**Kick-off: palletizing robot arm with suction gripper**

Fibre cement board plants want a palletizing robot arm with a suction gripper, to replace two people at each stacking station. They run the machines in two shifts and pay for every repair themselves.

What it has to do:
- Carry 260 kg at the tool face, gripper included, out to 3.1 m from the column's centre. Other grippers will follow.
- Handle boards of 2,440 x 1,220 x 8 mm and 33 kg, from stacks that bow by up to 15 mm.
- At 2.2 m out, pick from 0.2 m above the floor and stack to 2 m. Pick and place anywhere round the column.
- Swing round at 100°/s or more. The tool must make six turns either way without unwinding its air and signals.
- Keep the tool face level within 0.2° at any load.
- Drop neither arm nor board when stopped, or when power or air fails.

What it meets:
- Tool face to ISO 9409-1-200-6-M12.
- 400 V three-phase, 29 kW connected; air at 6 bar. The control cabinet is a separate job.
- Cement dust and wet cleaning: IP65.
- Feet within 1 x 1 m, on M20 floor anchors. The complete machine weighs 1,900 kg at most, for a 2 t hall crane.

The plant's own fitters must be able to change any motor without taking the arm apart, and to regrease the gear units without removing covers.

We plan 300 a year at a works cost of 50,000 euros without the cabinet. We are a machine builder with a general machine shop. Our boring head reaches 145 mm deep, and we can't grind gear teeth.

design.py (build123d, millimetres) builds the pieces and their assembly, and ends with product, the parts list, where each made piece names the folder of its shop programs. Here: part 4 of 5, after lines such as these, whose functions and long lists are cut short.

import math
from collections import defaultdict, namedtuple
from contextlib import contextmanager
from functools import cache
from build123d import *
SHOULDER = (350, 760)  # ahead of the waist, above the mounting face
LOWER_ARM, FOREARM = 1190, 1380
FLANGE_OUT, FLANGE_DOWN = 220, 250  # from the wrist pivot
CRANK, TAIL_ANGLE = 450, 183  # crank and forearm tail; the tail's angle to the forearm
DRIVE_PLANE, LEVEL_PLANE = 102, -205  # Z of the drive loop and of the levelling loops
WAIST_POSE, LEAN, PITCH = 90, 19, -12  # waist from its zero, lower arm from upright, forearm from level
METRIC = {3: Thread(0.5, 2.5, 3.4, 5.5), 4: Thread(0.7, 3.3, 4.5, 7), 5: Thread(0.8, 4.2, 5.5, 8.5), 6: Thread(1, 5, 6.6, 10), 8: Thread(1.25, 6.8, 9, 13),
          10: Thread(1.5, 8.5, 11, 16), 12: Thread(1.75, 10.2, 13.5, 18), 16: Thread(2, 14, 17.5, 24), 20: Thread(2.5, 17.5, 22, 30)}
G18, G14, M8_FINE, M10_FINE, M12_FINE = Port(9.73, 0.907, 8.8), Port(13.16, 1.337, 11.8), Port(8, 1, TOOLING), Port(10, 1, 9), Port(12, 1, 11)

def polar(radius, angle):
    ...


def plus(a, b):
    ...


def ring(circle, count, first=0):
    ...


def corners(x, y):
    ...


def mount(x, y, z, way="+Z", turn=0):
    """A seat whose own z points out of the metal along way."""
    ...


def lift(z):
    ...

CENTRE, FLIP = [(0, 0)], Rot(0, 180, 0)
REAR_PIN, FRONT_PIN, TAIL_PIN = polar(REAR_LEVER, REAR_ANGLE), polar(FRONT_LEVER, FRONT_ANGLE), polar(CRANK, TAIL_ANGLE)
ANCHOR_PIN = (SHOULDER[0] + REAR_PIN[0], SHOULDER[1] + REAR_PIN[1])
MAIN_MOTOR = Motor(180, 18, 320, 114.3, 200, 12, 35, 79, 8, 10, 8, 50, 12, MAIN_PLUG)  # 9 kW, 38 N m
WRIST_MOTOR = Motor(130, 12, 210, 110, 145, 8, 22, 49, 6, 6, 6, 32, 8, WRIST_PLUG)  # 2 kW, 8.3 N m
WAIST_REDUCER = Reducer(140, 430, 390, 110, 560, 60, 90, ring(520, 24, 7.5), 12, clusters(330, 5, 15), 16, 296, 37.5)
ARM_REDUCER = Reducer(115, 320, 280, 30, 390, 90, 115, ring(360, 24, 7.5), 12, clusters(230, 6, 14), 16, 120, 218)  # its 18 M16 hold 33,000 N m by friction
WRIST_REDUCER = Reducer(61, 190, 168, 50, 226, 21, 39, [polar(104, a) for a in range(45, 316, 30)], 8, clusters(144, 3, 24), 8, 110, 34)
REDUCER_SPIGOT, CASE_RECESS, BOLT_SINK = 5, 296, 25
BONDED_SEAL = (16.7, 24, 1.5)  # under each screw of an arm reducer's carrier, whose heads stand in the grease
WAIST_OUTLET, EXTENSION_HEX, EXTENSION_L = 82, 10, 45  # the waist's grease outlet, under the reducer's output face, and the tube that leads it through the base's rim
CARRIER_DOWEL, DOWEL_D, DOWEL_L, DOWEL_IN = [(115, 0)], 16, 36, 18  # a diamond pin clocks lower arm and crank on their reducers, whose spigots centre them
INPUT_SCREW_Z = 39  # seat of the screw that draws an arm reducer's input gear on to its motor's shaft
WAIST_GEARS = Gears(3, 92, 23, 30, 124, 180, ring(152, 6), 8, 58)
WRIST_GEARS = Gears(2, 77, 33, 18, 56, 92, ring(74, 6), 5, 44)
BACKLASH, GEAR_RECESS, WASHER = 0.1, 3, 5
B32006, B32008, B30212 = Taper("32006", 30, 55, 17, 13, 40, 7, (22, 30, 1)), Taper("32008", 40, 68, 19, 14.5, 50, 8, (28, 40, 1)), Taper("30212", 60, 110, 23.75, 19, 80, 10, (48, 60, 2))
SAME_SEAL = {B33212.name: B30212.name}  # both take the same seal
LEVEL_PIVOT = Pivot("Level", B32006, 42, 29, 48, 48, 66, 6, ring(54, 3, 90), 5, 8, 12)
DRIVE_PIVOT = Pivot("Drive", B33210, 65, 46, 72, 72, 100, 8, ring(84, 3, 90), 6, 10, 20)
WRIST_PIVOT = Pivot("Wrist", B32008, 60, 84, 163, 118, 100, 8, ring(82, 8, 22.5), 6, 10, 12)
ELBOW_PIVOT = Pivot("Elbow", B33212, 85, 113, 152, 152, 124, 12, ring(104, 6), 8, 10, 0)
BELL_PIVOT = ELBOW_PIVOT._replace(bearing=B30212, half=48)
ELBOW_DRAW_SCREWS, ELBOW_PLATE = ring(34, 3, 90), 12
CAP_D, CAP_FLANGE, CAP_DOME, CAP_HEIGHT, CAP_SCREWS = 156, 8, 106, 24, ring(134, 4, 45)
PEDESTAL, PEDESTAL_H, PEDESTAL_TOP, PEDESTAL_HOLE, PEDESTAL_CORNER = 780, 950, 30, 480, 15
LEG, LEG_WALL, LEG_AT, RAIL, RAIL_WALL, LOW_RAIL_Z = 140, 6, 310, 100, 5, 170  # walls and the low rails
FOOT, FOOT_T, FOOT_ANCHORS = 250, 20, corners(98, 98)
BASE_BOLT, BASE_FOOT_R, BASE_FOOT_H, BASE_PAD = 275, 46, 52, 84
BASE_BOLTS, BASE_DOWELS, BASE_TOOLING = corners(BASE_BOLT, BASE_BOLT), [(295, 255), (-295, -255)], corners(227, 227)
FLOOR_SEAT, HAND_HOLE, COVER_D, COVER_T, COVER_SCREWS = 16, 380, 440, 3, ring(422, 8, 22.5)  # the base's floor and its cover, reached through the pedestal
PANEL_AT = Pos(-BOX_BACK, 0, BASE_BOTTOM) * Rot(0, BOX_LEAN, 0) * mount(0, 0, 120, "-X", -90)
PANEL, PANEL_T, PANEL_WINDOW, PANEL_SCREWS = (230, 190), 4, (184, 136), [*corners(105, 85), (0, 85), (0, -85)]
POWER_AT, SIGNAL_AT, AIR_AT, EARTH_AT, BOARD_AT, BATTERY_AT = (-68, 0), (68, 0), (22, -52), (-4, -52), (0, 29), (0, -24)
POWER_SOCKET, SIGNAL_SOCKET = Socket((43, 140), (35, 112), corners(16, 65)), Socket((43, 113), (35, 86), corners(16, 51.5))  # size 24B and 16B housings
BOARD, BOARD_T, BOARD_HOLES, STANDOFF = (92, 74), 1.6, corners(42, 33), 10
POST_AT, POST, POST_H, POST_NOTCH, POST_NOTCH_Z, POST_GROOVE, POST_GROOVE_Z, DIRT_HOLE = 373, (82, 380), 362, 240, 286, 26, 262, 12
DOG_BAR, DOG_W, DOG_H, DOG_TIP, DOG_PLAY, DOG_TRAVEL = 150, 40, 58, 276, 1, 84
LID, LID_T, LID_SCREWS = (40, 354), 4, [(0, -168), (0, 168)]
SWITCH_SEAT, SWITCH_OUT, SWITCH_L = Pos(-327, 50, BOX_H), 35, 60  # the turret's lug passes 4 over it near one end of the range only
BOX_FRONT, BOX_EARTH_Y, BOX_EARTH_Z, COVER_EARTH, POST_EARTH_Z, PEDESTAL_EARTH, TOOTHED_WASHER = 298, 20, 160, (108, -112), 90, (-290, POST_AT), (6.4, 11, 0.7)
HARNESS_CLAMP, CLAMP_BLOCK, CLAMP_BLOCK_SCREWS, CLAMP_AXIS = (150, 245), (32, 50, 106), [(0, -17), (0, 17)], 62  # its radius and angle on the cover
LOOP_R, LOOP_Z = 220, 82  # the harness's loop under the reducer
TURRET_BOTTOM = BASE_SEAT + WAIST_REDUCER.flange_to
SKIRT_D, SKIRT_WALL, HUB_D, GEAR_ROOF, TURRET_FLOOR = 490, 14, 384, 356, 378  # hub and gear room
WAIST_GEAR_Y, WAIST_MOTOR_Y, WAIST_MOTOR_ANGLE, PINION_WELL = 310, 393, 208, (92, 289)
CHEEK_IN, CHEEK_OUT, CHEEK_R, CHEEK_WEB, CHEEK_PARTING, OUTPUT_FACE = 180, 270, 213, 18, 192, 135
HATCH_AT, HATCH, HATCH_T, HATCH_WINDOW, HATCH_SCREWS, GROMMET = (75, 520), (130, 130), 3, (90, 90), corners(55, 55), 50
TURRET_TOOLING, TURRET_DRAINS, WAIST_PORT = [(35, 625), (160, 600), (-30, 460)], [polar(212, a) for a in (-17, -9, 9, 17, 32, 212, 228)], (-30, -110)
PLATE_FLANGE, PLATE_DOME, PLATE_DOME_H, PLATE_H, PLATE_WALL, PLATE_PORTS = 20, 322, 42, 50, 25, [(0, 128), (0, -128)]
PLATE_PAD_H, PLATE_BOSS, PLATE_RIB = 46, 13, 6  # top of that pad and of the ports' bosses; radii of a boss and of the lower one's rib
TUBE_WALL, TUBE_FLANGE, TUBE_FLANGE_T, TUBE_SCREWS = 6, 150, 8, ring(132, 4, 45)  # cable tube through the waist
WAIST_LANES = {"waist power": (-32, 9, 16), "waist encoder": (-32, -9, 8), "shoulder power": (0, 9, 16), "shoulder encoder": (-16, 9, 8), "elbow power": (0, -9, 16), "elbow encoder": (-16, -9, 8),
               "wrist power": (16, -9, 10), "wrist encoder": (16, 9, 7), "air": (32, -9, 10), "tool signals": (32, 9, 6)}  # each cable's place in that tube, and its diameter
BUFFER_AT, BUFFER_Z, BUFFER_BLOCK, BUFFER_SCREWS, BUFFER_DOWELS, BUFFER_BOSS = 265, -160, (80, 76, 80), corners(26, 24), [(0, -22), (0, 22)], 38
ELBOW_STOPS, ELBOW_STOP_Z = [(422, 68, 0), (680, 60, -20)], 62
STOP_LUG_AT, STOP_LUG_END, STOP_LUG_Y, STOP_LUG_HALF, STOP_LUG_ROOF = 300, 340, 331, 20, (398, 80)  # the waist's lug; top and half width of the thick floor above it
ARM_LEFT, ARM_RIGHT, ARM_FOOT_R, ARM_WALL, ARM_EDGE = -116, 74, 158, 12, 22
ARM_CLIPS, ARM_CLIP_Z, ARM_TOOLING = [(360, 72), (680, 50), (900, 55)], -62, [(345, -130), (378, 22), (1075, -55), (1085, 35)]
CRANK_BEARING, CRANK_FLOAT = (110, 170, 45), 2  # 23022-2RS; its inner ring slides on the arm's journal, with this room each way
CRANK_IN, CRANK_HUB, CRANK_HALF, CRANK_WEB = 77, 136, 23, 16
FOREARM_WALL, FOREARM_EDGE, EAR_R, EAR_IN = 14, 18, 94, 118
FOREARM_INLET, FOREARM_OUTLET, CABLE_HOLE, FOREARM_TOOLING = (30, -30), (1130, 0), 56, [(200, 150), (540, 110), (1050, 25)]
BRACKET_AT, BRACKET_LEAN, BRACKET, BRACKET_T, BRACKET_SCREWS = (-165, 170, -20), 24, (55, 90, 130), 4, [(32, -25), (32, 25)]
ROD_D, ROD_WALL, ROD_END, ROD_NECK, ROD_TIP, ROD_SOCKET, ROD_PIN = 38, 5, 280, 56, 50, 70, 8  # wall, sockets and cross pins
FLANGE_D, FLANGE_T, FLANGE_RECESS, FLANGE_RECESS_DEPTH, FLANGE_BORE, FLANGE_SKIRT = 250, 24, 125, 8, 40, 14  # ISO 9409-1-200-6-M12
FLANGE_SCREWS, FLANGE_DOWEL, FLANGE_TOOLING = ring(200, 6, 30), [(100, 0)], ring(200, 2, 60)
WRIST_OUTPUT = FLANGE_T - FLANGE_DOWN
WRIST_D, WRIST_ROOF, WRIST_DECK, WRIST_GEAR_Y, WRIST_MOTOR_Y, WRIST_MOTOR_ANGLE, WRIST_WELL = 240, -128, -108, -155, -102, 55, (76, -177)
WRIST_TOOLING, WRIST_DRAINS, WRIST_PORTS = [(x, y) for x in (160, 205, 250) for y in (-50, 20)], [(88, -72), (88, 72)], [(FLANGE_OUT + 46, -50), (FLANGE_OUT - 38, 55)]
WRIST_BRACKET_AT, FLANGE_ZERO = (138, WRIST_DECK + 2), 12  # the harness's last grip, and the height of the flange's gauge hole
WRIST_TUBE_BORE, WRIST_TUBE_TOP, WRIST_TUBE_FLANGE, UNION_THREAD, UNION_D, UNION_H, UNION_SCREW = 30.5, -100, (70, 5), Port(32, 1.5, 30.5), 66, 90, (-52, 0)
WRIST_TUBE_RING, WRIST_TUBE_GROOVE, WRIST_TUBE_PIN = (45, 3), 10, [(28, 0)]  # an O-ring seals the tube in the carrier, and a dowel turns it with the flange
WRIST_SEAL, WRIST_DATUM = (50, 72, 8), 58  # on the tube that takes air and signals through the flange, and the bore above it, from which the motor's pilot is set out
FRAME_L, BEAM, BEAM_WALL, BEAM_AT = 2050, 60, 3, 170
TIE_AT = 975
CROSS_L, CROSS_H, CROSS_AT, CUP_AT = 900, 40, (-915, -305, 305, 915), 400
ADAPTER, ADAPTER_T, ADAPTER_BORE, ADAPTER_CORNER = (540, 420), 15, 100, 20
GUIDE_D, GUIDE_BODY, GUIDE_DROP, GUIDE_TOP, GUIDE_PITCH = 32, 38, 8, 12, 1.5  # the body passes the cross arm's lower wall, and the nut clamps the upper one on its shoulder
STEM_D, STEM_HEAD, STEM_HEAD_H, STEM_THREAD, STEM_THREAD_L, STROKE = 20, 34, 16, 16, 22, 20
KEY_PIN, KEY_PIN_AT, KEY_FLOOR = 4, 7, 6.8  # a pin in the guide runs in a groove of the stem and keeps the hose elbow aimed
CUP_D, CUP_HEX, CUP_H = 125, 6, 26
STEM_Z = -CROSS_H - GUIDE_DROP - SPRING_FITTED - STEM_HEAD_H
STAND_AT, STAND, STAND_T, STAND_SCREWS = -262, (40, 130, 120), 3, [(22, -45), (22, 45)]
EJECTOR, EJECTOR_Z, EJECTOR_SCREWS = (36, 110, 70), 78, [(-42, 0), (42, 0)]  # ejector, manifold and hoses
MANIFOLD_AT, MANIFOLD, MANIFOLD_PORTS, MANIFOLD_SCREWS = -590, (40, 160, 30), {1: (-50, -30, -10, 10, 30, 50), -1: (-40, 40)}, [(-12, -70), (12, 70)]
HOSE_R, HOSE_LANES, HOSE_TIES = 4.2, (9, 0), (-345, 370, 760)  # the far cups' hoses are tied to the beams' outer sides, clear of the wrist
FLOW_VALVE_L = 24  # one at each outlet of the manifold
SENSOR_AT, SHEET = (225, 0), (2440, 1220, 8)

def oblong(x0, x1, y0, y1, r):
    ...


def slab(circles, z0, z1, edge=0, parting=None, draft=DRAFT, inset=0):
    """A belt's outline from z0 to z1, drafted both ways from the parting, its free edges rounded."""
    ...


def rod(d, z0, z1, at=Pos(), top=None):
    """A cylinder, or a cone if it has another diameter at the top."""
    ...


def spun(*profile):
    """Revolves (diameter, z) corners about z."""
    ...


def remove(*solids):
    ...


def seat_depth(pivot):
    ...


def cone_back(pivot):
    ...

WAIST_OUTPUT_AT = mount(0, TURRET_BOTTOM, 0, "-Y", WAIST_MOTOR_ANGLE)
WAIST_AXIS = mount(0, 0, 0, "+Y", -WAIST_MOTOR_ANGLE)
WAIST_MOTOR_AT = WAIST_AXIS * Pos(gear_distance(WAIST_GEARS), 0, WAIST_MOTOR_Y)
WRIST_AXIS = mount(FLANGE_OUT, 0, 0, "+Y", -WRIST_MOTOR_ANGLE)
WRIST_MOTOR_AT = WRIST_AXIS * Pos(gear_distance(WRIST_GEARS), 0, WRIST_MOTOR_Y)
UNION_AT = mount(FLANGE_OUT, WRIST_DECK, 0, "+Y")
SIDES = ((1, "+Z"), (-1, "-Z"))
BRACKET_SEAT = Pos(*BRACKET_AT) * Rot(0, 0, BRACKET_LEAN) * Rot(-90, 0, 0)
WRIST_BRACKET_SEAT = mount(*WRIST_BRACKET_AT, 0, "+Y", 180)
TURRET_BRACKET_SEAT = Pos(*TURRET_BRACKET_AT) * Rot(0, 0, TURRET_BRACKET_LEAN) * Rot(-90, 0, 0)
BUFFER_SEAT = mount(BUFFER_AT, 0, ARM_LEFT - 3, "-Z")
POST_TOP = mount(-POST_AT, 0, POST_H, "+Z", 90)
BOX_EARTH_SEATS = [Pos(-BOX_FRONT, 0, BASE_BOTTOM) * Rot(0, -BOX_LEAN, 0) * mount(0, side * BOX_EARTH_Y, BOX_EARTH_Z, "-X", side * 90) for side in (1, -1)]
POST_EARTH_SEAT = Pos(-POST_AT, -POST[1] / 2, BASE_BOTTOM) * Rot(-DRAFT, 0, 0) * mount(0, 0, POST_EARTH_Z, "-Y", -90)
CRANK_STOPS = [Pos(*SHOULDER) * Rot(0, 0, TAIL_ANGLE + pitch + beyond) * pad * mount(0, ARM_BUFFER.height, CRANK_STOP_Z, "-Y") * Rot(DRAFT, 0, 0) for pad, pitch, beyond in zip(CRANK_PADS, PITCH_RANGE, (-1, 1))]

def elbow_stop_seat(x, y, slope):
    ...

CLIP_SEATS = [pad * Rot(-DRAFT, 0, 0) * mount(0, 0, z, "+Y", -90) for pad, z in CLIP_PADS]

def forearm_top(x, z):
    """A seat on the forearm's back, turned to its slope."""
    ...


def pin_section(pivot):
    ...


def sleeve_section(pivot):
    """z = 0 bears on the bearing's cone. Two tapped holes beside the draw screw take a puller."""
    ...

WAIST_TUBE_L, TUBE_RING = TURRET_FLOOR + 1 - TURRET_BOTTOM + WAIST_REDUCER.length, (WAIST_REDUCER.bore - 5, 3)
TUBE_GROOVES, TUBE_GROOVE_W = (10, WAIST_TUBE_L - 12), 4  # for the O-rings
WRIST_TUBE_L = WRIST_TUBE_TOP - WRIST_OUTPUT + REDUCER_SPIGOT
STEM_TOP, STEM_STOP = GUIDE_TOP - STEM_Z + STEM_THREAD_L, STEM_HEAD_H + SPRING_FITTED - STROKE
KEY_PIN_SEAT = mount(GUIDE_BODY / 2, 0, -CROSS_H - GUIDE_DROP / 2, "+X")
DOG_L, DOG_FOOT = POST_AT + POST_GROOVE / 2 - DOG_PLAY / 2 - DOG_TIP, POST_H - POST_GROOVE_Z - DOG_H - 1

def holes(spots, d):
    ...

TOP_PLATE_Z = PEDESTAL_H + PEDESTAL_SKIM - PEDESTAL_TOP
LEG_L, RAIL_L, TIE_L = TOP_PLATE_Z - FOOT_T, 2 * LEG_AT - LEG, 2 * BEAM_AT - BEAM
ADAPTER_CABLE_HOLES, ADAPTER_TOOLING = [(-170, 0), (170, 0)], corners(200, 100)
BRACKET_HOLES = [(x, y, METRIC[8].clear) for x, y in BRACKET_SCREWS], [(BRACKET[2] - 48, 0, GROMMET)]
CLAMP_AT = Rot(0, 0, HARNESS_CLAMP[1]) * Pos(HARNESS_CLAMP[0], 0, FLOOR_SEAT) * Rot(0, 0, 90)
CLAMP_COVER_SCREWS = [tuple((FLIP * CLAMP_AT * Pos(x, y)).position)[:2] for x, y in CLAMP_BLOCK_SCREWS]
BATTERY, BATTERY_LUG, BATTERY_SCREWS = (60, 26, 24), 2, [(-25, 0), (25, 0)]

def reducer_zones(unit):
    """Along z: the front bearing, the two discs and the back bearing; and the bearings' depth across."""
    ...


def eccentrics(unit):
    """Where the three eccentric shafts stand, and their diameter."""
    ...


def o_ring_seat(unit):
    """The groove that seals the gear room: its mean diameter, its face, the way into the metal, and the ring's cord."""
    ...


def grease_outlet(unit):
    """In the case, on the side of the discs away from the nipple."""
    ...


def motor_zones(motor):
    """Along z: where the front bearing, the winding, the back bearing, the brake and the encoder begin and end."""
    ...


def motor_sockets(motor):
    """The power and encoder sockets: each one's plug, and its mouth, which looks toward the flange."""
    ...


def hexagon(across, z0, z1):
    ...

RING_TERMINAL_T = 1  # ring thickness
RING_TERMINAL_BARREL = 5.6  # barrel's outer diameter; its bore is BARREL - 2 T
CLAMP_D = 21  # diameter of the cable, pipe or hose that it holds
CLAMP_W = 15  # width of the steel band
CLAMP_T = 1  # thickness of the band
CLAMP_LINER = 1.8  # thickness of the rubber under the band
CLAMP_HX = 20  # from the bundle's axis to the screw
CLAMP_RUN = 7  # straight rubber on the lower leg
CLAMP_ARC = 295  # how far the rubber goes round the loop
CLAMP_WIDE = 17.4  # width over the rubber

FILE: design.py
def make_clamp_liner():
    r = CLAMP_D / 2 + CLAMP_LINER  # the band's inside
    zl = r + CLAMP_T
    with BuildPart() as liner:
        with BuildSketch(Plane.YZ) as channel:  # a channel that grips the band's edges
            with Locations((0, (CLAMP_T + CLAMP_LINER - 0.8) / 2)):
                Rectangle(CLAMP_WIDE, CLAMP_T + CLAMP_LINER + 0.8)
            with Locations((0, CLAMP_T / 2)):
                Rectangle(CLAMP_W + 0.1, CLAMP_T + 0.1, mode=Mode.SUBTRACT)
            with Locations((0, -0.5)):
                Rectangle(CLAMP_W - 4, 1.2, mode=Mode.SUBTRACT)
        extrude(amount=CLAMP_RUN)
        revolve(channel.sketch, axis=Axis((0, 0, zl), (0, 1, 0)), revolution_arc=CLAMP_ARC)
        split(bisect_by=Plane.XY)  # the screw presses the lips flat on the face below
    return liner.part


# ================================================================ bought: electrics and vacuum
def make_socket(size):
    """A keyed rectangular panel socket with its locking pegs."""
    half = size.cut[1] / 2 - 1
    with BuildPart() as socket:
        with BuildSketch():
            RectangleRounded(*size.flange, 5)
            add(holes(size.screws, METRIC[4].clear), mode=Mode.SUBTRACT)
        extrude(amount=4)
        add([slab(oblong(-20, 20, -half - 4, half + 4, 5), 4, 28, draft=0), slab(oblong(-17, 17, -half, half, 3), -20, 0, draft=0)])
        remove(slab(oblong(-17, 17, -half, half, 3), 14, 28, draft=0), *(rod(4, 6, 14, Pos(x, (k - 2.5) * half / 3)) for x in (-8, 8) for k in range(6)))
        add([rod(6, 19, 24, mount(0, y, 20, way)) for y in (17 - half, half - 17) for way in ("+X", "-X")])
    return socket.part


def make_bulkhead():
    with BuildPart() as bulkhead:
        add([hexagon(19, 0, 6), rod(16, -22, 18)])
        remove(rod(10.2, -22, 18))
    return bulkhead.part


def make_battery():
    length, width, height = BATTERY
    with BuildPart() as battery:
        add([slab(oblong(-length / 2, length / 2, -width / 2, width / 2, 4), 0, BATTERY_LUG, draft=0), slab(oblong(-19, 19, -width / 2, width / 2, 3), BATTERY_LUG, height, 2, BATTERY_LUG, 0)])
        remove(*(rod(METRIC[4].clear, 0, BATTERY_LUG, Pos(x, y)) for x, y in BATTERY_SCREWS))
    return battery.part


def make_sensor(d, length):
    """A threaded barrel; its face is at z = 0 and its plug above it."""
    with BuildPart() as sensor:
        add([rod(d, 0, length), rod(10, length, length + 14)])
        remove(rod(5.2, length + 8, length + 14))
    return sensor.part


def make_union_rotor():
    with BuildPart() as rotor:
        add([rod(UNION_THREAD.d, -14, 0), hexagon(41, 0, 8), rod(30, 8, UNION_H - 20)])
        remove(rod(24, -14, 6))
    return rotor.part


def make_union_stator():
    deck = WRIST_DECK - WRIST_TUBE_TOP
    with BuildPart() as stator:
        add(spun((30.1, 8.1), (UNION_D, 8.1), (UNION_D, UNION_H - 4), (UNION_D - 8, UNION_H), (0, UNION_H), (0, UNION_H - 19.9), (30.1, UNION_H - 19.9)))
        add([slab(oblong(UNION_SCREW[0] - 8, -32, -9, 9, 2), deck, deck + 3, draft=0), slab(oblong(-38, -30, -9, 9, 2), deck, 20, draft=0)])  # torque arm
        remove(rod(METRIC[5].clear, deck, deck + 3, Pos(*UNION_SCREW)))
    return stator.part


def make_cup_fitting():
    with BuildPart() as fitting:
        add([hexagon(17, -CUP_HEX, 0), spun((0, 9.5), (G14.d - 1.6, 9.5), (G14.d, 8.7), (G14.d, -1), (12, -1), (12, -11), (14.5, -11), (12, -15), (12, -16), (0, -16))])
        remove(rod(6, -16, 10))
    return fitting.part


def make_suction_cup():
    low = -CUP_HEX - CUP_H
    with BuildPart() as cup:
        add(spun((12, -CUP_HEX), (22, -CUP_HEX), (22, -14), (0.73 * CUP_D, low + 11.5), (CUP_D, low + 1.3), (CUP_D, low), (CUP_D - 6, low), (0.66 * CUP_D, low + 8), (12, low + 8), (12, -15), (14.5, -11), (12, -11)))
    return cup.part


def make_elbow_fitting(port):
    """A push-in elbow; the hose goes in from +x."""
    with BuildPart() as elbow:
        add([rod(port.d, -6, 0), hexagon(port.d + 4, 0, 5), rod(15, 5, 22), rod(13.8, 0, 23.5, mount(0, 0, 14.5, "+X"))])
        remove(rod(5.6, -6, 16), rod(8.2, 0, 24, mount(0, 0, 14.5, "+X")))
    return elbow.part


def make_straight_fitting(port, hose):
    with BuildPart() as fitting:
        add([rod(port.d, -6, 0), hexagon(port.d + 4.3, 0, 5), rod(hose + 5.8, 5, 21)])
        remove(rod(6, -6, 5), rod(hose + 0.2, 3, 21))
    return fitting.part


def make_flow_valve():
    """Its ball shuts the way if a cup is open to the air or its hose is off; ball and seat are left out."""
    with BuildPart() as valve:
        add([rod(G18.d, -6, 0), hexagon(14, 0, FLOW_VALVE_L)])
        remove(rod(6, -6, FLOW_VALVE_L), rod(G18.d, FLOW_VALVE_L - 8, FLOW_VALVE_L))
    return valve.part


def make_ejector():
    """Its back lies on z = 0; supply and vacuum ports are in its two ends, valves and switch on its front."""
    thick, length, height = EJECTOR
    with BuildPart() as ejector:
        add(slab(oblong(-length / 2, length / 2, -height / 2, height / 2, 4), 0, thick, draft=0))
        add([slab(oblong(x - 11, x + 11, -22, 22, 2), thick, thick + 16, draft=0) for x in (-24, 0, 24)])
        remove(*(rod(METRIC[5].clear, 0, thick, Pos(x, y)) for x, y in EJECTOR_SCREWS))
        remove(*(rod(10.2, length / 2 - 18, length / 2, mount(0, -16, thick / 2, way)) for way in ("+X", "-X")))
    return ejector.part


def make_tube_plug(width, height):
    with BuildPart() as plug:
        add(slab(oblong(-width / 2, width / 2, -height / 2, height / 2, 2 * BEAM_WALL), 0, 5, 2, 0, 0))
        add(slab(oblong(-width / 2, width / 2, -height / 2, height / 2, 2 * BEAM_WALL), -17, 0, draft=0, inset=BEAM_WALL))
        remove(slab(oblong(-width / 2, width / 2, -height / 2, height / 2, 2 * BEAM_WALL), -17, 0, draft=0, inset=BEAM_WALL + 2))
    return plug.part


def make_sheet():
    with BuildPart() as sheet:
        Box(*SHEET, align=(Align.CENTER, Align.CENTER, Align.MAX))
    return sheet.part


# ================================================================ where the links stand
ELBOW = plus(SHOULDER, polar(LOWER_ARM, 90 - LEAN))
BASE_AT = lift(PEDESTAL_H) * Rot(0, 0, -WAIST_POSE)
TURRET_AT = lift(PEDESTAL_H) * Rot(90, 0, 0)
ARM_AT = TURRET_AT * Pos(*SHOULDER) * Rot(0, 0, 90 - LEAN)
CRANK_AT = TURRET_AT * Pos(*SHOULDER) * Rot(0, 0, TAIL_ANGLE + PITCH)
DRIVE_AT = TURRET_AT * Pos(*plus(SHOULDER, polar(CRANK, TAIL_ANGLE + PITCH)), DRIVE_PLANE) * Rot(0, 0, 90 - LEAN)
LEVEL_AT = TURRET_AT * Pos(*ANCHOR_PIN, LEVEL_PLANE) * Rot(0, 0, 90 - LEAN)
FOREARM_AT = TURRET_AT * Pos(*ELBOW) * Rot(0, 0, PITCH)
BELL_AT = TURRET_AT * Pos(*ELBOW, LEVEL_PLANE)
ROD_AT = BELL_AT * Pos(*FRONT_PIN) * Rot(0, 0, PITCH)
WRIST_AT = TURRET_AT * Pos(*plus(ELBOW, polar(FOREARM, PITCH)))
TOOL_AT = WRIST_AT * mount(FLANGE_OUT, -FLANGE_DOWN, 0, "+Y")
CUPS = [(x, side * CUP_AT) for x in CROSS_AT for side in (-1, 1)]
UP, DOWN, ACROSS = [0, 0, 1], [0, 0, -1], [0, 1, 0]


def spot(at, x=0, y=0, z=0):
    return [round(v, 4) for v in (at * Pos(x, y, z)).position]


def along(at, x=0, y=0, z=1):
    return [round(v, 6) for v in ((at * Pos(x, y, z)).position - at.position).normalized()]


# ================================================================ assembly, step by step
PLACES, BODIES, JOINS, SCREWS, ORDER = defaultdict(list), defaultdict(list), [], {}, []


def copy(piece, body, at):
    PLACES[piece].append(at)
    BODIES[body].append(f"{piece}-{len(PLACES[piece])}")
    return BODIES[body][-1]


def put(steps, names, way=None, travel=0):
    steps.append({"put": names, **({"from": way, "travel": travel} if way else {})})
    return names


def fit(steps, piece, body, at, travel, side=1, spots=CENTRE):
    """Puts copies of a piece in along their own z, from that side."""
    return put(steps, [copy(piece, body, at * Pos(x, y)) for x, y in spots], along(at, z=side) if travel else None, travel)


def screw(steps, d, length, body, at, spots=CENTRE, sunk=0):
    SCREWS[f"Screw M{d}x{length}"] = (d, length)
    return fit(steps, f"Screw M{d}x{length}", body, at, length + sunk + 5, spots=spots)


def join(kind, one, others):
    JOINS.extend([one, other, kind] for other in others)


def bench(name):
    """A group that is built aside."""
    ORDER.append({"group": name, "steps": []})
    return ORDER[-1]["steps"]


def fit_bearings(steps, pivot, at, eye, eye_body, fork_body, sealed=(1, -1)):
    """Each seal keeps its cone in the eye; a side without one is left empty, and its seat is returned."""
    name, seats = pivot.bearing.name, {}
    for side in (1, -1):
        mouth = at * (Pos() if side > 0 else FLIP) * lift(pivot.half)
        seats[side] = mouth * lift(-seat_depth(pivot))
        join("press", eye, fit(steps, f"Cup {name}", eye_body, seats[side], seat_depth(pivot) + 5))
        if side in sealed:
            fit(steps, f"Cone {name}", fork_body, seats[side], seat_depth(pivot) + 5)
            join("press", eye, fit(steps, f"Seal {SAME_SEAL.get(name, name)}", eye_body, mouth * lift(-pivot.bearing.seal_width), 20))
    return seats[-1]


def fit_pin(pivot, at, body):
    """The shim goes into the sleeve's bore on the bench, and the two go on together."""
    top, far, sleeve = at * lift(pivot.head + pivot.thick), at * lift(-cone_back(pivot)) * FLIP, sleeve_section(pivot)
    pin, = fit(ORDER, f"{pivot.name} pin", body, at, pivot.head - pin_section(pivot).outside[0][1] + 10)
    screw(ORDER, pivot.screw, {5: 16, 6: 20, 8: 25}[pivot.screw], body, top, pivot.screws)
    fit(ORDER, "Pin nipple", body, top, 20)
    if pivot is ELBOW_PIVOT:
        fit(ORDER, "Elbow sleeve", body, far, sleeve.outside[-1][1] + 10)
        return
    steps, floor = bench(f"sleeve of {pin}"), sleeve.inside[-2][1]
    fit(steps, f"{pivot.name} sleeve", body, far, 0)
    fit(steps, f"Shim {pivot.bearing.name}", body, far * lift(pivot.lap), pivot.lap + 5, -1)
    put(ORDER, [f"@sleeve of {pin}"], along(far), sleeve.outside[-1][1] + 10)
    screw(ORDER, pivot.draw, 5 * math.floor((floor - pivot.lap) / 5 + 0.4 * pivot.draw), body, far * lift(floor), sunk=pivot.draw + 4)


def fit_bracket(steps, body, at):
    """A harness bracket; the place of its grommet is returned."""
    fit(steps, "Harness bracket", body, at, 20)
    screw(steps, 8, 16, body, at * lift(BRACKET_T), BRACKET_SCREWS)
    grommet = at * mount(0, 0, BRACKET_HOLES[1][0][0], "+X")
    fit(steps, "Bracket grommet", body, grommet, 20)
    return grommet


def fit_terminal(steps, at):
    """A ring terminal; the mouth of its barrel is returned."""
    put(steps, [copy(piece, "base", at) for piece in ("Earth terminal", "Terminal sleeve")], along(at), 20)
    return at * mount(18.4, 0, RING_TERMINAL_BARREL / 2, "+X")


def fit_earth_stud(steps, at, thick):
    """Through a sheet; its serrated nut bites through the paint."""
    screw(steps, 6, 20, "base", at * lift(-thick) * FLIP)
    fit(steps, "Serrated nut", "base", at, 20)
    mouth = fit_terminal(steps, at * lift(6))
    fit(steps, "Lock nut M6", "base", at * lift(6 + RING_TERMINAL_T), 20)
    return mouth


def fit_earth_screw(at):
    """Into a bare thread; its toothed washer bites through the paint."""
    fit(ORDER, "Toothed washer", "base", at, 20)
    mouth = fit_terminal(ORDER, at * lift(TOOTHED_WASHER[2]))
    screw(ORDER, 6, 12, "base", at * lift(TOOTHED_WASHER[2] + RING_TERMINAL_T))
    return mouth


def reducer(name, unit, case, carrier, gear=None):
    """The copies of one reducer; case, carrier and gear are each a body and a place. An arm reducer's input gear comes loose, and goes on the motor."""
    (a, b, c, d, _), (body, at) = reducer_zones(unit)[0], carrier
    return [copy(f"{name} reducer case", *case), copy(f"{name} reducer carrier", *carrier), *([copy(f"{name} reducer input", *gear)] if gear else []), *(copy(f"{name} reducer bearing", body, at * lift(z)) for z in (a, d)),
            *(copy(f"{name} reducer disc", body, at * lift(z)) for z in (b, c)), *(copy(f"{name} reducer eccentric", body, at * Pos(x, y)) for x, y in eccentrics(unit)[0])]


def fit_o_ring(steps, name, unit, body, at):
    _, z, way, cord = o_ring_seat(unit)
    fit(steps, f"{name} O-ring", body, at * lift(z + way * 0.3 * cord), unit.length, -way)


def fit_motor(axis, name, motor, body, at, turn=0, gears=None):
    """A motor gets its O-ring, and its pinion or input gear, on the bench; then it goes on its seat."""
    z, frame, rotor, steps = motor_zones(motor), at * Rot(0, 0, turn), f"{axis} rotor", bench(f"{axis} motor")
    put(steps, [*(copy(f"{name} motor {part}", body, frame) for part in ("frame", "stator", "brake", "encoder")), *(copy(f"{name} motor bearing", body, frame * lift(z[k])) for k in (0, 4)),
                *(copy(f"{name} motor {part}", rotor, at) for part in ("rotor", "key"))])
    fit(steps, f"{name} motor O-ring", body, at * lift(0.6), motor.shaft_length + 10, -1)
    if gears:
        end = at * lift(-motor.shaft_length - 4)
        fit(steps, f"{axis.title()} pinion", rotor, end, motor.shaft_length, -1)
        fit(steps, f"{axis.title()} pinion washer", rotor, end * FLIP, 20)
        screw(steps, motor.end_screw, {12: 30, 8: 20}[motor.end_screw], rotor, end * FLIP * lift(WASHER))
    else:
        case = at * lift(-PLATE_H - ARM_REDUCER.length)
        fit(steps, "Arm reducer input", rotor, case, motor.shaft_length, -1)
        screw(steps, motor.end_screw, 70, rotor, case * lift(INPUT_SCREW_Z) * FLIP)
    put(ORDER, [f"@{axis} motor"], along(at), motor.shaft_length + 80)
    screw(ORDER, motor.screw, {12: 35, 8: 25}[motor.screw], body, at * lift(motor.flange), ring(motor.circle, 4, 45))
    for plug, socket in motor_sockets(motor):
        ways = (along(frame * socket), 10), (along(frame, 0, -1, 0), 60)
        ORDER.append({"put": [copy(plug.piece, body, frame * socket)], "path": [[round(c * run, 3) for c in way] for way, run in ways]})
    return [frame * socket * lift(plug.length - 12) for plug, socket in motor_sockets(motor)]


# ---- pedestal
feet = fit(ORDER, "Foot", "base", Pos(), 0, spots=corners(LEG_AT, LEG_AT))
legs = put(ORDER, [copy("Leg", "base", Pos(x, y, FOOT_T + LEG_L / 2) * Rot(0, 0, 180 * (x < 0)) * Rot(0, -90, 0)) for x, y in corners(LEG_AT, LEG_AT)], UP, 50)
JOINS.extend([foot, leg, "weld"] for foot, leg in zip(feet, legs))
for z in (LOW_RAIL_Z, TOP_PLATE_Z - RAIL / 2):
    for k in range(4):
        at = Rot(0, 0, 90 * k) * Pos(0, LEG_AT, z)
        rail, = put(ORDER, [copy("Rail", "base", at)], along(at, 0, 1, 0), LEG)
        join("weld", rail, [legs[k], legs[(k + 1) % 4]])
top, = fit(ORDER, "Pedestal top", "base", lift(TOP_PLATE_Z), 50)
join("weld", top, legs)

# ---- base
for piece, (x, y) in zip(("Dowel 12x32", "Diamond pin"), BASE_DOWELS):
    join("press", top, fit(ORDER, piece, "base", BASE_AT * Pos(x, y, -16) * Rot(0, 0, math.degrees(math.atan2(y, x))), 40))
fit(ORDER, "Base", "base", BASE_AT, 60)
fit(ORDER, "Washer M20", "base", BASE_AT * lift(BASE_FOOT_H + 2), 20, spots=BASE_BOLTS)
screw(ORDER, 20, 90, "base", BASE_AT * lift(BASE_FOOT_H + 5), BASE_BOLTS)
EARTHS = {name: fit_earth_screw(BASE_AT * seat) for name, seat in zip(("box in", "box out", "post"), (*BOX_EARTH_SEATS, POST_EARTH_SEAT))}
EARTHS["pedestal"] = fit_earth_screw(Pos(*PEDESTAL_EARTH, TOP_PLATE_Z + PEDESTAL_TOP))
SWITCH_AT = BASE_AT * SWITCH_SEAT * lift(SWITCH_OUT) * FLIP
fit(ORDER, "Waist switch", "base", SWITCH_AT, 50, -1)
fit(ORDER, "Switch nut", "base", BASE_AT * SWITCH_SEAT, SWITCH_OUT + 10)

DOG_AT = BASE_AT * Pos(-DOG_TIP - DOG_L, 0, POST_GROOVE_Z + DOG_FOOT + DOG_H) * Rot(180, 0, 0)

# ---- waist
output, case = TURRET_AT * WAIST_OUTPUT_AT, BASE_AT * lift(TURRET_BOTTOM) * Rot(180, 0, 0)
put(ORDER, reducer("Waist", WAIST_REDUCER, ("base", case), ("turret", output), ("waist gear", output)), UP, 120)
screw(ORDER, 12, 50, "base", case * lift(WAIST_REDUCER.flange_from) * FLIP, WAIST_REDUCER.case_screws)
fit_o_ring(ORDER, "Waist", WAIST_REDUCER, "turret", output)
fit(ORDER, "Grease extension", "base", case * grease_outlet(WAIST_REDUCER), EXTENSION_L + 10)
fit(ORDER, "Drain plug", "base", case * grease_outlet(WAIST_REDUCER) * lift(EXTENSION_L), 20)
at = TURRET_AT * WAIST_AXIS * lift(WAIST_GEAR_Y)
fit(ORDER, "Waist centre gear", "waist gear", at, 30)
screw(ORDER, WAIST_GEARS.screw, 40, "waist gear", at * lift(WAIST_GEARS.width), WAIST_GEARS.screws)
put(ORDER, [copy("Turret", "turret", TURRET_AT)], UP, 150)
screw(ORDER, 16, 140, "turret", output * lift(WAIST_REDUCER.length - BOLT_SINK), WAIST_REDUCER.carrier_screws)
at, steps = output * lift(WAIST_REDUCER.length) * Rot(180, 0, 0), bench("guide tube")
guide_tube, = fit(steps, "Waist tube", "turret", at, 0)
for z in TUBE_GROOVES:
    steps.append({"put": [copy("Tube O-ring", "turret", at * lift(z))], "in_place": "opened"})
put(ORDER, ["@guide tube"], DOWN, WAIST_TUBE_L + 10)
screw(ORDER, 6, 20, "turret", at * lift(-TUBE_FLANGE_T) * FLIP, TUBE_SCREWS)
FLOOR_AT = TURRET_AT * mount(0, TURRET_FLOOR + 1, 0, "+Y")
fit(ORDER, "Grease nipple", "turret", FLOOR_AT, 20, spots=[WAIST_PORT])
PLUGS = {"waist": fit_motor("waist", "Main", MAIN_MOTOR, "turret", TURRET_AT * WAIST_MOTOR_AT, -90, WAIST_GEARS)}
for side, way in SIDES:
    fit(ORDER, "Waist buffer", "turret", TURRET_AT * mount(STOP_LUG_AT, STOP_LUG_Y, side * STOP_LUG_HALF, way), 35)
for seat in CRANK_STOPS:
    fit(ORDER, "Arm buffer", "turret", TURRET_AT * seat, 35)
TURRET_GROMMET_AT = fit_bracket(ORDER, "turret", TURRET_AT * TURRET_BRACKET_SEAT)
dog, = fit(ORDER, "Stop dog", "stop dog", DOG_AT, DOG_H + DOG_FOOT + 10, -1)
at = BASE_AT * POST_TOP * Rot(0, 0, -90)
fit(ORDER, "Stop lid", "base", at, 20)
screw(ORDER, 6, 12, "base", at * lift(LID_T), LID_SCREWS)

# ---- lower arm and crank, lowered between the cheeks as one
steps = bench("crank")
crank, = fit(steps, "Crank", "crank", CRANK_AT, 0)
_, outer = put(steps, [copy("Crank bearing inner ring", "lower arm", ARM_AT * lift(CRANK_IN)), copy("Crank bearing outer ring", "crank", CRANK_AT * lift(CRANK_IN))], along(ARM_AT, z=-1), CRANK_BEARING[2] + 10)
join("press", crank, [outer, *fit(steps, "Diamond pin 16x36", "crank", CRANK_AT * lift(OUTPUT_FACE - DOWEL_IN), 30, spots=CARRIER_DOWEL)])
fit_bearings(steps, DRIVE_PIVOT, CRANK_AT * Pos(CRANK, 0, DRIVE_PLANE), crank, "crank", "drive link")
steps = bench("lower arm")
arm, = fit(steps, "Lower arm", "lower arm", ARM_AT, 0)
fit_bearings(steps, ELBOW_PIVOT, ARM_AT * Pos(LOWER_ARM, 0), arm, "lower arm", "forearm")
join("press", arm, fit(steps, "Diamond pin 16x36", "lower arm", ARM_AT * mount(0, 0, DOWEL_IN - OUTPUT_FACE, "-Z"), 30, spots=CARRIER_DOWEL))
for stop in ELBOW_STOPS:
    fit(steps, "Elbow buffer", "lower arm", ARM_AT * elbow_stop_seat(*stop), 30)
put(steps, ["@crank"], along(ARM_AT), CRANK_BEARING[2] + 15)
at = ARM_AT * BUFFER_SEAT
join("press", arm, fit(steps, "Dowel 16x36", "lower arm", at * lift(-DOWEL_IN), 30, spots=BUFFER_DOWELS))
fit(steps, "Buffer block", "lower arm", at, 30)
screw(steps, 12, 90, "lower arm", at * lift(BUFFER_BLOCK[2] - 13), BUFFER_SCREWS)
for side, way in ((1, "+Y"), (-1, "-Y")):
    fit(steps, "Arm buffer", "lower arm", at * mount(0, side * BUFFER_BLOCK[1] / 2, ARM_LEFT - 3 - BUFFER_Z, way), 35)
for seat in CLIP_SEATS:
    at = ARM_AT * seat
    put(steps, [copy(piece, "lower arm", at) for piece in ("Harness clip", "Clip liner")], along(at), 20)
    screw(steps, 6, 12, "lower arm", at * lift(2 * CLAMP_T + 0.2), [(CLAMP_HX, 0)])
put(ORDER, ["@lower arm"], UP, 450)

# ---- the two shoulder drives
for axis, body, link, (side, way) in (("shoulder", "lower arm", ARM_AT, SIDES[1]), ("elbow", "crank", CRANK_AT, SIDES[0])):
    case, output = TURRET_AT * mount(*SHOULDER, side * OUTPUT_FACE, way), link * mount(0, 0, side * OUTPUT_FACE, way)
    put(ORDER, reducer("Arm", ARM_REDUCER, ("turret", case), (body, output)), along(case), 160)
    fit(ORDER, "Drain plug", "turret", case * grease_outlet(ARM_REDUCER), 20)
    seat = output * lift(ARM_REDUCER.length - BOLT_SINK)
    fit(ORDER, "Bonded seal", body, seat, BOLT_SINK + 5, spots=ARM_REDUCER.carrier_screws)
    screw(ORDER, 16, 120, body, seat * lift(BONDED_SEAL[2]), ARM_REDUCER.carrier_screws)
    fit_o_ring(ORDER, "Arm", ARM_REDUCER, "turret", case)
    plate = case * lift(ARM_REDUCER.length)
    fit(ORDER, "Motor plate", "turret", plate, 70)
    screw(ORDER, 12, 65, "turret", plate * lift(PLATE_FLANGE), ARM_REDUCER.case_screws)
    for piece, port in zip(("Grease nipple", "Drain plug"), PLATE_PORTS):
        fit(ORDER, piece, "turret", plate * lift(PLATE_PAD_H), 20, spots=[port])
    PLUGS[axis] = fit_motor(axis, "Main", MAIN_MOTOR, "turret", plate * lift(PLATE_H))
    hatch = TURRET_AT * mount(*HATCH_AT, side * CHEEK_OUT, way)
    fit(ORDER, "Hatch", "turret", hatch, 20)
    screw(ORDER, 6, 12, "turret", hatch * lift(HATCH_T), HATCH_SCREWS)
    fit(ORDER, "Hatch grommet", "turret", hatch, 20)

# ---- forearm and bell crank on the elbow pin
steps = bench("forearm")
forearm, = fit(steps, "Forearm", "forearm", FOREARM_AT, 0)
fit_bearings(steps, WRIST_PIVOT, FOREARM_AT * Pos(FOREARM, 0), forearm, "forearm", "wrist")
fit_bearings(steps, DRIVE_PIVOT, FOREARM_AT * Pos(*TAIL_PIN, DRIVE_PLANE), forearm, "forearm", "drive link")
GROMMET_AT = fit_bracket(steps, "forearm", FOREARM_AT * BRACKET_SEAT)
for place in (FOREARM_INLET, FOREARM_OUTLET):
    fit(steps, "Forearm grommet", "forearm", FOREARM_AT * forearm_top(*place) * lift(-FOREARM_WALL - 1), 30)
put(ORDER, ["@forearm"], along(ARM_AT, 1, 0, 0), 260)
fit_pin(ELBOW_PIVOT, FOREARM_AT, "forearm")
steps = bench("bell crank")
bell, = fit(steps, "Bell crank", "bell crank", BELL_AT, 0)
seat = fit_bearings(steps, BELL_PIVOT, BELL_AT, bell, "bell crank", "forearm", sealed=(1,))
put(ORDER, ["@bell crank"], along(BELL_AT, z=-1), 110)
fit(ORDER, f"Cone {B30212.name}", "forearm", seat, seat_depth(BELL_PIVOT) + 5)
at = FOREARM_AT * lift(LEVEL_PLANE - cone_back(BELL_PIVOT)) * FLIP
fit(ORDER, f"Shim {B30212.name}", "forearm", at * lift(-B30212.shim[2]), 30)
fit(ORDER, "Elbow end plate", "forearm", at, 30)
screw(ORDER, ELBOW_PIVOT.draw, 35, "forearm", at * lift(ELBOW_PLATE), ELBOW_DRAW_SCREWS)
at = BELL_AT * mount(0, 0, -BELL_PIVOT.half, "-Z")
fit(ORDER, "Elbow cap", "bell crank", at, 40)  # on liquid gasket, which is not drawn
screw(ORDER, 6, 20, "bell crank", at * lift(CAP_FLANGE), CAP_SCREWS)
fit(ORDER, "Grease nipple", "bell crank", at * lift(CAP_HEIGHT), 20)

# ---- drive link and level link, both from behind
put(ORDER, [copy("Drive link", "drive link", DRIVE_AT)], along(DRIVE_AT, 0, 1, 0), 200)
for x in (0, LOWER_ARM):
    fit_pin(DRIVE_PIVOT, DRIVE_AT * mount(x, 0, 0, "-Z"), "drive link")
steps = bench("level link")
link, = fit(steps, "Level link", "level link", LEVEL_AT, 0)
for x, fork in ((0, "turret"), (LOWER_ARM, "bell crank")):
    fit_bearings(steps, LEVEL_PIVOT, LEVEL_AT * Pos(x, 0), link, "level link", fork)
put(ORDER, ["@level link"], along(LEVEL_AT, 0, 1, 0), 200)
fit_pin(LEVEL_PIVOT, TURRET_AT * mount(*ANCHOR_PIN, LEVEL_PLANE, "-Z"), "turret")
fit_pin(LEVEL_PIVOT, BELL_AT * mount(*REAR_PIN, 0, "-Z"), "bell crank")

# ---- wrist
steps = bench("wrist")
housing, = fit(steps, "Wrist housing", "wrist", WRIST_AT, 0)
axis = WRIST_AT * WRIST_AXIS
join("press", housing, fit(steps, "Tube seal", "wrist", axis * lift(WRIST_ROOF + WRIST_SEAL[2] + 1) * FLIP, 90))
case, output = axis * lift(WRIST_OUTPUT), TOOL_AT * lift(FLANGE_T)
drive = bench("wrist reducer")
ORDER.insert(-1, ORDER.pop())
put(drive, reducer("Wrist", WRIST_REDUCER, ("wrist", case), ("tool", output), ("wrist gear", case)))
fit(drive, "Wrist centre gear", "wrist gear", axis * lift(WRIST_GEAR_Y), 30)
screw(drive, WRIST_GEARS.screw, 25, "wrist gear", axis * lift(WRIST_GEAR_Y + WRIST_GEARS.width), WRIST_GEARS.screws)
fit_o_ring(drive, "Wrist", WRIST_REDUCER, "wrist", case)
fit(drive, "Drain plug", "wrist", case * grease_outlet(WRIST_REDUCER), 20)
put(steps, ["@wrist reducer"], DOWN, 90)
screw(steps, 8, 35, "wrist", case * lift(WRIST_REDUCER.flange_from) * Rot(180, 0, 0), WRIST_REDUCER.case_screws)
at, tube_steps = output * lift(-REDUCER_SPIGOT), bench("flange tube")
ORDER.insert(-1, ORDER.pop())
fit(tube_steps, "Wrist tube", "tool", at, 0)
tube_steps.append({"put": [copy("Wrist tube O-ring", "tool", at * lift(WRIST_TUBE_GROOVE))], "in_place": "opened"})
put(steps, ["@flange tube"], DOWN, WRIST_TUBE_L + 10)
flange, = fit(steps, "Tool flange", "tool", TOOL_AT, 40, -1)
join("press", flange, fit(steps, "Dowel 4x10", "tool", TOOL_AT * lift(FLANGE_RECESS_DEPTH + 0.5), 20, -1, WRIST_TUBE_PIN))
screw(steps, 8, 30, "tool", TOOL_AT * lift(9) * Rot(180, 0, 0), WRIST_REDUCER.carrier_screws)
UNION = WRIST_AT * mount(FLANGE_OUT, WRIST_TUBE_TOP, 0, "+Y")
put(steps, [copy("Rotary union rotor", "tool", UNION), copy("Rotary union stator", "wrist", UNION)], UP, 30)  # screwed in with thread locker, since it turns both ways
screw(steps, 5, 12, "wrist", WRIST_AT * UNION_AT * lift(3), [UNION_SCREW])
for piece, (x, z) in zip(("Grease nipple", "Drain plug"), WRIST_PORTS):
    fit(steps, piece, "wrist", WRIST_AT * mount(x, WRIST_DECK, z, "+Y"), 20)
WRIST_GROMMET_AT = fit_bracket(steps, "wrist", WRIST_AT * WRIST_BRACKET_SEAT)
put(ORDER, ["@wrist"], along(FOREARM_AT, 1, 0, 0), 200)
fit_pin(WRIST_PIVOT, WRIST_AT * FLIP, "wrist")
PLUGS["wrist"] = fit_motor("wrist", "Wrist", WRIST_MOTOR, "wrist", WRIST_AT * WRIST_MOTOR_AT, 0, WRIST_GEARS)

# ---- upper rod
steps = bench("rod")
tube, = fit(steps, "Rod tube", "rod", ROD_AT * Pos(FOREARM / 2, 0), 0)
for at, fork in ((ROD_AT, "bell crank"), (ROD_AT * Pos(FOREARM, 0) * Rot(0, 0, 180), "wrist")):
    end, = put(steps, [copy("Rod end", "rod", at)], along(at, -1, 0, 0), ROD_SOCKET + 10)
    join("glue", end, [tube])
    join("press", end, fit(steps, "Dowel 8x50", "rod", at * Pos(ROD_END - ROD_SOCKET / 2, 0, -ROD_TIP / 2), 60))
    fit_bearings(steps, LEVEL_PIVOT, at, end, "rod", fork)
put(ORDER, ["@rod"], along(ROD_AT, 0, 1, 0), 150)
fit_pin(LEVEL_PIVOT, BELL_AT * mount(*FRONT_PIN, 0, "-Z"), "bell crank")
fit_pin(LEVEL_PIVOT, WRIST_AT * mount(*FRONT_PIN, LEVEL_PLANE, "-Z"), "wrist")

# ---- the harness is drawn in, and the base is closed behind it
PANEL_FACE, PANEL_BACK = BASE_AT * PANEL_AT * lift(PANEL_T), lambda at: BASE_AT * PANEL_AT * mount(*at, 0, "-Z")
steps = bench("connector panel")
panel, = fit(steps, "Connector panel", "base", BASE_AT * PANEL_AT, 0)
join("glue", panel, fit(steps, "Panel tape", "base", BASE_AT * PANEL_AT, 20, -1))
for piece, at, size in (("Power socket", POWER_AT, POWER_SOCKET), ("Signal socket", SIGNAL_AT, SIGNAL_SOCKET)):
    fit(steps, piece, "base", PANEL_FACE * Pos(*at), 40)
    screw(steps, 4, 8, "base", PANEL_FACE * Pos(*at, 4), size.screws)
fit(steps, "Air inlet", "base", PANEL_FACE * Pos(*AIR_AT), 40)
fit(steps, "Nut M16x1.5", "base", PANEL_BACK(AIR_AT), 30)
EARTHS["panel"] = fit_earth_stud(steps, PANEL_BACK(EARTH_AT), PANEL_T)
fit(steps, "Encoder battery", "base", PANEL_BACK(BATTERY_AT), 20)
screw(steps, 4, 6, "base", PANEL_BACK(BATTERY_AT) * lift(BATTERY_LUG), BATTERY_SCREWS)
fit(steps, "Standoff", "base", PANEL_BACK(BOARD_AT), 20, spots=BOARD_HOLES)
BOARD_FACE = PANEL_BACK(BOARD_AT) * lift(STANDOFF + BOARD_T)
fit(steps, "Brake board", "base", BOARD_FACE * lift(-BOARD_T), 20)
screw(steps, 3, 6, "base", BOARD_FACE, BOARD_HOLES)
put(ORDER, ["@connector panel"], along(PANEL_FACE), 80)
screw(ORDER, 6, 12, "base", PANEL_FACE, PANEL_SCREWS)
join("press", guide_tube, fit(ORDER, "Harness seal", "turret", FLOOR_AT, 30))
at, steps = BASE_AT * lift(FLOOR_SEAT), bench("base cover")
cover, = fit(steps, "Base cover", "base", at * FLIP, 0)
join("glue", cover, fit(steps, "Cover tape", "base", at, 20))
fit(steps, "Harness clamp", "base", BASE_AT * CLAMP_AT, 20)
screw(steps, 6, 12, "base", at * FLIP * lift(COVER_T), CLAMP_COVER_SCREWS)
EARTHS["cover"] = fit_earth_stud(steps, at * FLIP * mount(*COVER_EARTH, 0, "-Z", 120), COVER_T)
put(ORDER, ["@base cover"], DOWN, CLAMP_BLOCK[2] + 60)
screw(ORDER, 6, 12, "base", at * FLIP * lift(COVER_T), COVER_SCREWS)

# ---- suction frame
steps = bench("suction frame")
adapter, = fit(steps, "Adapter plate", "tool", TOOL_AT * lift(-ADAPTER_T), 0)
beams = fit(steps, "Beam", "tool", TOOL_AT * lift(BEAM / 2), 80, spots=[(0, -BEAM_AT), (0, BEAM_AT)])
join("weld", adapter, beams)
for piece, z, side, places in (("Tie", BEAM / 2, 1, (-TIE_AT, MANIFOLD_AT, TIE_AT)), ("Cross arm", -CROSS_H / 2, -1, CROSS_AT)):
    for name in fit(steps, piece, "tool", TOOL_AT * lift(z) * Rot(0, 0, 90), 80, side, [(0, -x) for x in places]):
        join("weld", name, beams)
for side, way in ((1, "+X"), (-1, "-X")):
    for beam_name, y in zip(beams, (-BEAM_AT, BEAM_AT)):
        join("press", beam_name, fit(steps, "Beam plug", "tool", TOOL_AT * mount(side * FRAME_L / 2, y, BEAM / 2, way), 30))
for k, (x, y) in enumerate(CUPS):
    join("press", f"Cross arm-{k // 2 + 1}", fit(steps, "Cross arm plug", "tool", TOOL_AT * mount(x, math.copysign(CROSS_L / 2, y), -CROSS_H / 2, "+Y" if y > 0 else "-Y"), 30))
guides = fit(steps, "Guide", "tool", TOOL_AT, 70, -1, CUPS)
fit(steps, "Guide nut", "tool", TOOL_AT, 25, 1, CUPS)
STEMS = {f"stem {k}": TOOL_AT * Pos(x, y) for k, (x, y) in enumerate(CUPS, 1)}
ELBOWS = [TOOL_AT * Pos(x, y, STEM_Z + STEM_TOP) * Rot(0, 0, -math.copysign(90, y)) for x, y in CUPS]
for (body, at), guide, elbow in zip(STEMS.items(), guides, ELBOWS):
    fit(steps, "Spring", "tool", at * lift(STEM_Z + STEM_HEAD_H), 20, -1)
    fit(steps, "Stem", body, at * lift(STEM_Z), STEM_TOP + 10, -1)
    join("press", guide, fit(steps, "Dowel 4x12", "tool", at * KEY_PIN_SEAT * lift(KEY_PIN_AT - GUIDE_BODY / 2), 30))
    fit(steps, "Lock nut M16x1.5", body, at * lift(GUIDE_TOP), 30)
    fit(steps, "Hose elbow", body, elbow, 20)
    put(steps, [copy(piece, body, at * lift(STEM_Z)) for piece in ("Cup fitting", "Suction cup")], DOWN, 20)
at = TOOL_AT * Pos(MANIFOLD_AT, 0, BEAM)
fit(steps, "Manifold", "tool", at, 20)
screw(steps, 5, 40, "tool", at * lift(MANIFOLD[2]), MANIFOLD_SCREWS)
fit(steps, "Lock nut M5", "tool", at * lift(-BEAM_WALL) * FLIP, BEAM + 10, spots=[(-x, y) for x, y in MANIFOLD_SCREWS])
INLET = at * mount(0, MANIFOLD[1] / 2, MANIFOLD[2] / 2, "+Y")
fit(steps, "Inlet fitting", "tool", INLET, 20)
OUTLETS = {(side, y): at * mount(side * MANIFOLD[0] / 2, y, MANIFOLD[2] / 2, way) for side, way in ((1, "+X"), (-1, "-X")) for y in MANIFOLD_PORTS[side]}
for outlet in OUTLETS.values():
    fit(steps, "Flow valve", "tool", outlet, 20)
    fit(steps, "Hose fitting", "tool", outlet * lift(FLOW_VALVE_L), 20)
at = TOOL_AT * Pos(STAND_AT, 0)
fit(steps, "Ejector stand", "tool", at, 20)
screw(steps, 6, 16, "tool", at * lift(STAND_T), STAND_SCREWS)
EJECTOR_AT = at * mount(0, 0, EJECTOR_Z, "-X", -90)
fit(steps, "Ejector", "tool", EJECTOR_AT, 20)
screw(steps, 5, 50, "tool", EJECTOR_AT * lift(EJECTOR[0]), EJECTOR_SCREWS)
fit(steps, "Lock nut M5", "tool", EJECTOR_AT * lift(-STAND_T) * FLIP, 20, spots=EJECTOR_SCREWS)
SENSOR = TOOL_AT * Pos(*SENSOR_AT, -40)
fit(steps, "Board sensor", "tool", SENSOR, 60)
fit(steps, "Sensor nut", "tool", TOOL_AT * Pos(*SENSOR_AT), 40)
fit(steps, "Adapter grommet", "tool", TOOL_AT * lift(-ADAPTER_T), 30, spots=ADAPTER_CABLE_HOLES)
for beam_name, side in zip(beams, (-1, 1)):
    for piece, x in zip(("Twin cable tie", "Cable tie", "Cable tie"), HOSE_TIES):
        steps.append({"put": [copy(piece, "tool", TOOL_AT * Plane((x, side * BEAM_AT, BEAM / 2), UP, (-side, 0, 0)).location)], "in_place": "tied"})
        join("tie", beam_name, steps[-1]["put"])
fit(steps, "Centring ring", "tool", TOOL_AT, 30)
join("press", adapter, fit(steps, "Dowel 12x28", "tool", TOOL_AT * lift(-14), 30, spots=FLANGE_DOWEL))
put(ORDER, ["@suction frame"], DOWN, 160)
screw(ORDER, 12, 35, "tool", TOOL_AT * lift(-ADAPTER_T) * FLIP, FLANGE_SCREWS)
fit(ORDER, "Cement board", "tool", TOOL_AT * lift(STEM_Z - CUP_HEX - CUP_H), 50, -1)

CABLES = []


# ================================================================ harness and hoses
def gate(body, frame, point, way, across=(0, 0, 1)):
    """A place that a bundle passes: its own z runs along the bundle and its x across it."""
    way, across = Vector(way).normalized(), Vector(across)
    return body, frame * Plane(point, across - way * way.dot(across), way).location


def beside(gates, u, v=0):
    return [(body, at * Pos(u, v)) for body, at in gates]


def leaves(body, at, straight=0):
    """A cable's start on a terminal whose z looks out."""
    return [(body, at * lift(z)) for z in sorted({0, straight})]


def enters(body, at, straight=0):
    return [(body, at * FLIP) for body, at in leaves(body, at, straight)[::-1]]


def cable(d, finish, *runs):
    CABLES.append({"d": d, "finish": finish, "through": [[body, spot(at), along(at)] for run in runs for body, at in run]})


def socket_back(at, x, y):
    return leaves("base", PANEL_BACK(plus(at, (x, y))) * lift(20 - PANEL_T))


# From the clamp on the base's cover the bundle lies loose in most of a turn under the reducer, and rises through the guide tube to the seal that grips it.
# That leaves 1.4 m free. It is clamped untwisted with the waist at zero, so that each end of the range twists it by 130 degrees a metre.
ON_EDGE = (0, 0, -1)
WAIST_RUN = [*(gate("base", BASE_AT * CLAMP_AT, (x, 0, CLAMP_AXIS), (1, 0, 0), ON_EDGE) for x in (-110, -CLAMP_BLOCK[0] / 2 - 2, CLAMP_BLOCK[0] / 2 + 2)),
             *(gate("base", BASE_AT * Rot(0, 0, angle), (LOOP_R, 0, LOOP_Z), (0, 1, 0), (-math.sin(math.radians(roll)), 0, -math.cos(math.radians(roll)))) for angle, roll in ((320, 0), (20, 20), (80, 40), (135, 65))),
             gate("base", BASE_AT, (-184, 80, 60), (0.1, -1, -0.1), (1, 0, 0)), gate("base", BASE_AT, (-84, 0, 42), (1, 0, 0), (0, 1, 0)), gate("base", BASE_AT, (0, 0, 120), (0, 0, 1), (0, 1, 0)),
             *(gate("turret", TURRET_AT, (0, TURRET_FLOOR + y, 0), (0, 1, 0), (1, 0, 0)) for y in (-24, 4))]


def through_waist(name):
    return beside(WAIST_RUN, *WAIST_LANES[name][:2])


CABLE, HOSE, EARTH_WIRE = "black rubber", "dark grey plastic", "green plastic"
LEADS, POLES = (("power", POWER_AT), ("encoder", SIGNAL_AT)), {"waist": (20, 10), "shoulder": (0, -2), "elbow": (-20, -14), "wrist": (-40, -26)}
for axis, side in (("waist", 0), ("shoulder", -1), ("elbow", 1)):
    for k, (lead, socket) in enumerate(LEADS):
        run, d = [socket_back(socket, 0, POLES[axis][k]), through_waist(f"{axis} {lead}")], WAIST_LANES[f"{axis} {lead}"][2]
        if side > 0:
            run.append([gate("turret", TURRET_AT, (14 - 16 * k, 446, 62), (0.25, 0.55, 0.8), (1, 0, 0))])  # behind the bundle's bracket
        if side:
            x, y = HATCH_AT[0] + (6 if k == 0 else -12), HATCH_AT[1]
            run.append([*(gate("turret", TURRET_AT, (x, y, side * z), (0, 0, side), (1, 0, 0)) for z in (CHEEK_IN, CHEEK_OUT + 10)), gate("turret", TURRET_AT, (185, y + 36 + 22 * k, side * (362 + 14 * k)), (1, 0.45, 0))])
        cable(d, CABLE, *run, enters("turret", PLUGS[axis][k], 14))

# The arm's bundle: a bracket on the turret, a rolling loop under the lower arm's foot, four clips up its back, a loop behind the elbow, then inside the forearm, and a loop over the wrist's eye.
# Clips and grommets grip it, so that each loop keeps its length: 560 at the shoulder, which takes 505, 780 at the elbow, where folding takes 610, and 490 at the wrist, which takes 450.
# The shoulder's loop wears a spiral guard; it bends to R80 at the least and stays clear of the bowl.
INLET_AT, OUTLET_AT = (FOREARM_AT * forearm_top(*place) for place in (FOREARM_INLET, FOREARM_OUTLET))
CLIPS = [gate("lower arm", ARM_AT * seat, (0, 0, CLAMP_D / 2 + CLAMP_LINER + CLAMP_T), (0, 1, 0), (1, 0, 0)) for seat in CLIP_SEATS]
SHOULDER_LOOP = [gate("turret", TURRET_GROMMET_AT, (0, 0, BRACKET_T + 4), (0, 0, 1), (0, -1, 0)), gate("turret", TURRET_AT, (165, 476, 28), (1, 0, 0)), gate("turret", TURRET_AT, (258, 476, 12), (1, 0.15, -0.5)),
                 gate("turret", TURRET_AT, (314, 514, -49), (0.2, 0.9, -1)), gate("turret", TURRET_AT, (285, 584, -98), (-0.8, 1, -0.35)), gate("turret", TURRET_AT, (219, 651, -102), (-0.85, 1, 0.15)),
                 ("lower arm", CLIPS[0][1] * lift(-CLAMP_WIDE / 2 - 1))]

ARM_RUN = [gate("turret", TURRET_GROMMET_AT, (0, 0, -4), (0, 0, 1), (0, -1, 0)), *SHOULDER_LOOP, CLIPS[0], gate("lower arm", ARM_AT, (0, ARM_FOOT_R + 16, -88), (1, 0, 0.1)),
           gate("lower arm", ARM_AT, (230, 124, ARM_CLIP_Z), (1, -0.3, 0)), *CLIPS[1:], gate("lower arm", ARM_AT, (990, 116, ARM_CLIP_Z), (1, 1.2, 0)),
           gate("forearm", FOREARM_AT, (-410, 90, -45), (0.1, 1, 0.1)), *(gate("forearm", GROMMET_AT, (0, 0, z), (0, 0, 1), (0, -1, 0)) for z in (-4, BRACKET_T + 4)), gate("forearm", FOREARM_AT, (-45, 298, -26), (1, 0, 0)),
           *(gate("forearm", INLET_AT, (0, 0, z), (0, 0, -1), (0, -1, 0)) for z in (5, -FOREARM_WALL - 5)), gate("forearm", FOREARM_AT, (100, 146, -25), (1, 0, 0.03)),
           gate("forearm", FOREARM_AT, (600, 90, -10), (1, -0.2, 0)), gate("forearm", FOREARM_AT, (1060, 4, 0), (1, 0, 0)),
           *(gate("forearm", OUTLET_AT, (0, 0, z), (0, 0, 1), (0, -1, 0)) for z in (-FOREARM_WALL - 5, 5)), gate("forearm", FOREARM_AT, (1210, 154, 0), (1, 0.2, 0)), gate("forearm", FOREARM_AT, (FOREARM + 16, 134, 0), (1, -0.45, 0)),
           gate("wrist", WRIST_AT, (84, 30, 0), (0.1, -1, 0)), *(gate("wrist", WRIST_GROMMET_AT, (0, 0, z), (0, 0, -1), (0, 1, 0)) for z in (BRACKET_T + 4, -4))]
BUNDLE = {"wrist power": (5, -0.3), "wrist encoder": (0, 6.6), "air": (-5, -0.3), "tool signals": (0, -6.6)}
for k, (lead, socket) in enumerate(LEADS):
    name, mouth = f"wrist {lead}", PLUGS["wrist"][k]
    under_plug = [gate("wrist", WRIST_AT, (180 - 6 * k, -36 - 2 * k, 42), (0.1, -0.3, 1), (0, 1, 0)), gate("wrist", WRIST_AT, (204 - 18 * k, -54, 112 - 24 * k), (0.5, 0, 1), (0, 1, 0))]
    cable(WAIST_LANES[name][2], CABLE, socket_back(socket, 0, POLES["wrist"][k]), through_waist(name), beside(ARM_RUN, *BUNDLE[name]), under_plug, enters("wrist", mouth, 14))
cable(CLAMP_D + 2, "black plastic", SHOULDER_LOOP)
UNION_PORT = [gate("wrist", WRIST_AT, (FLANGE_OUT - UNION_D / 2, WRIST_BRACKET_AT[1] + BRACKET_HOLES[1][0][0], 0), (1, 0, 0))]
cable(10, HOSE, leaves("base", PANEL_BACK(AIR_AT) * lift(10), 14), through_waist("air"), beside(ARM_RUN, *BUNDLE["air"]), beside(UNION_PORT, *BUNDLE["air"]))
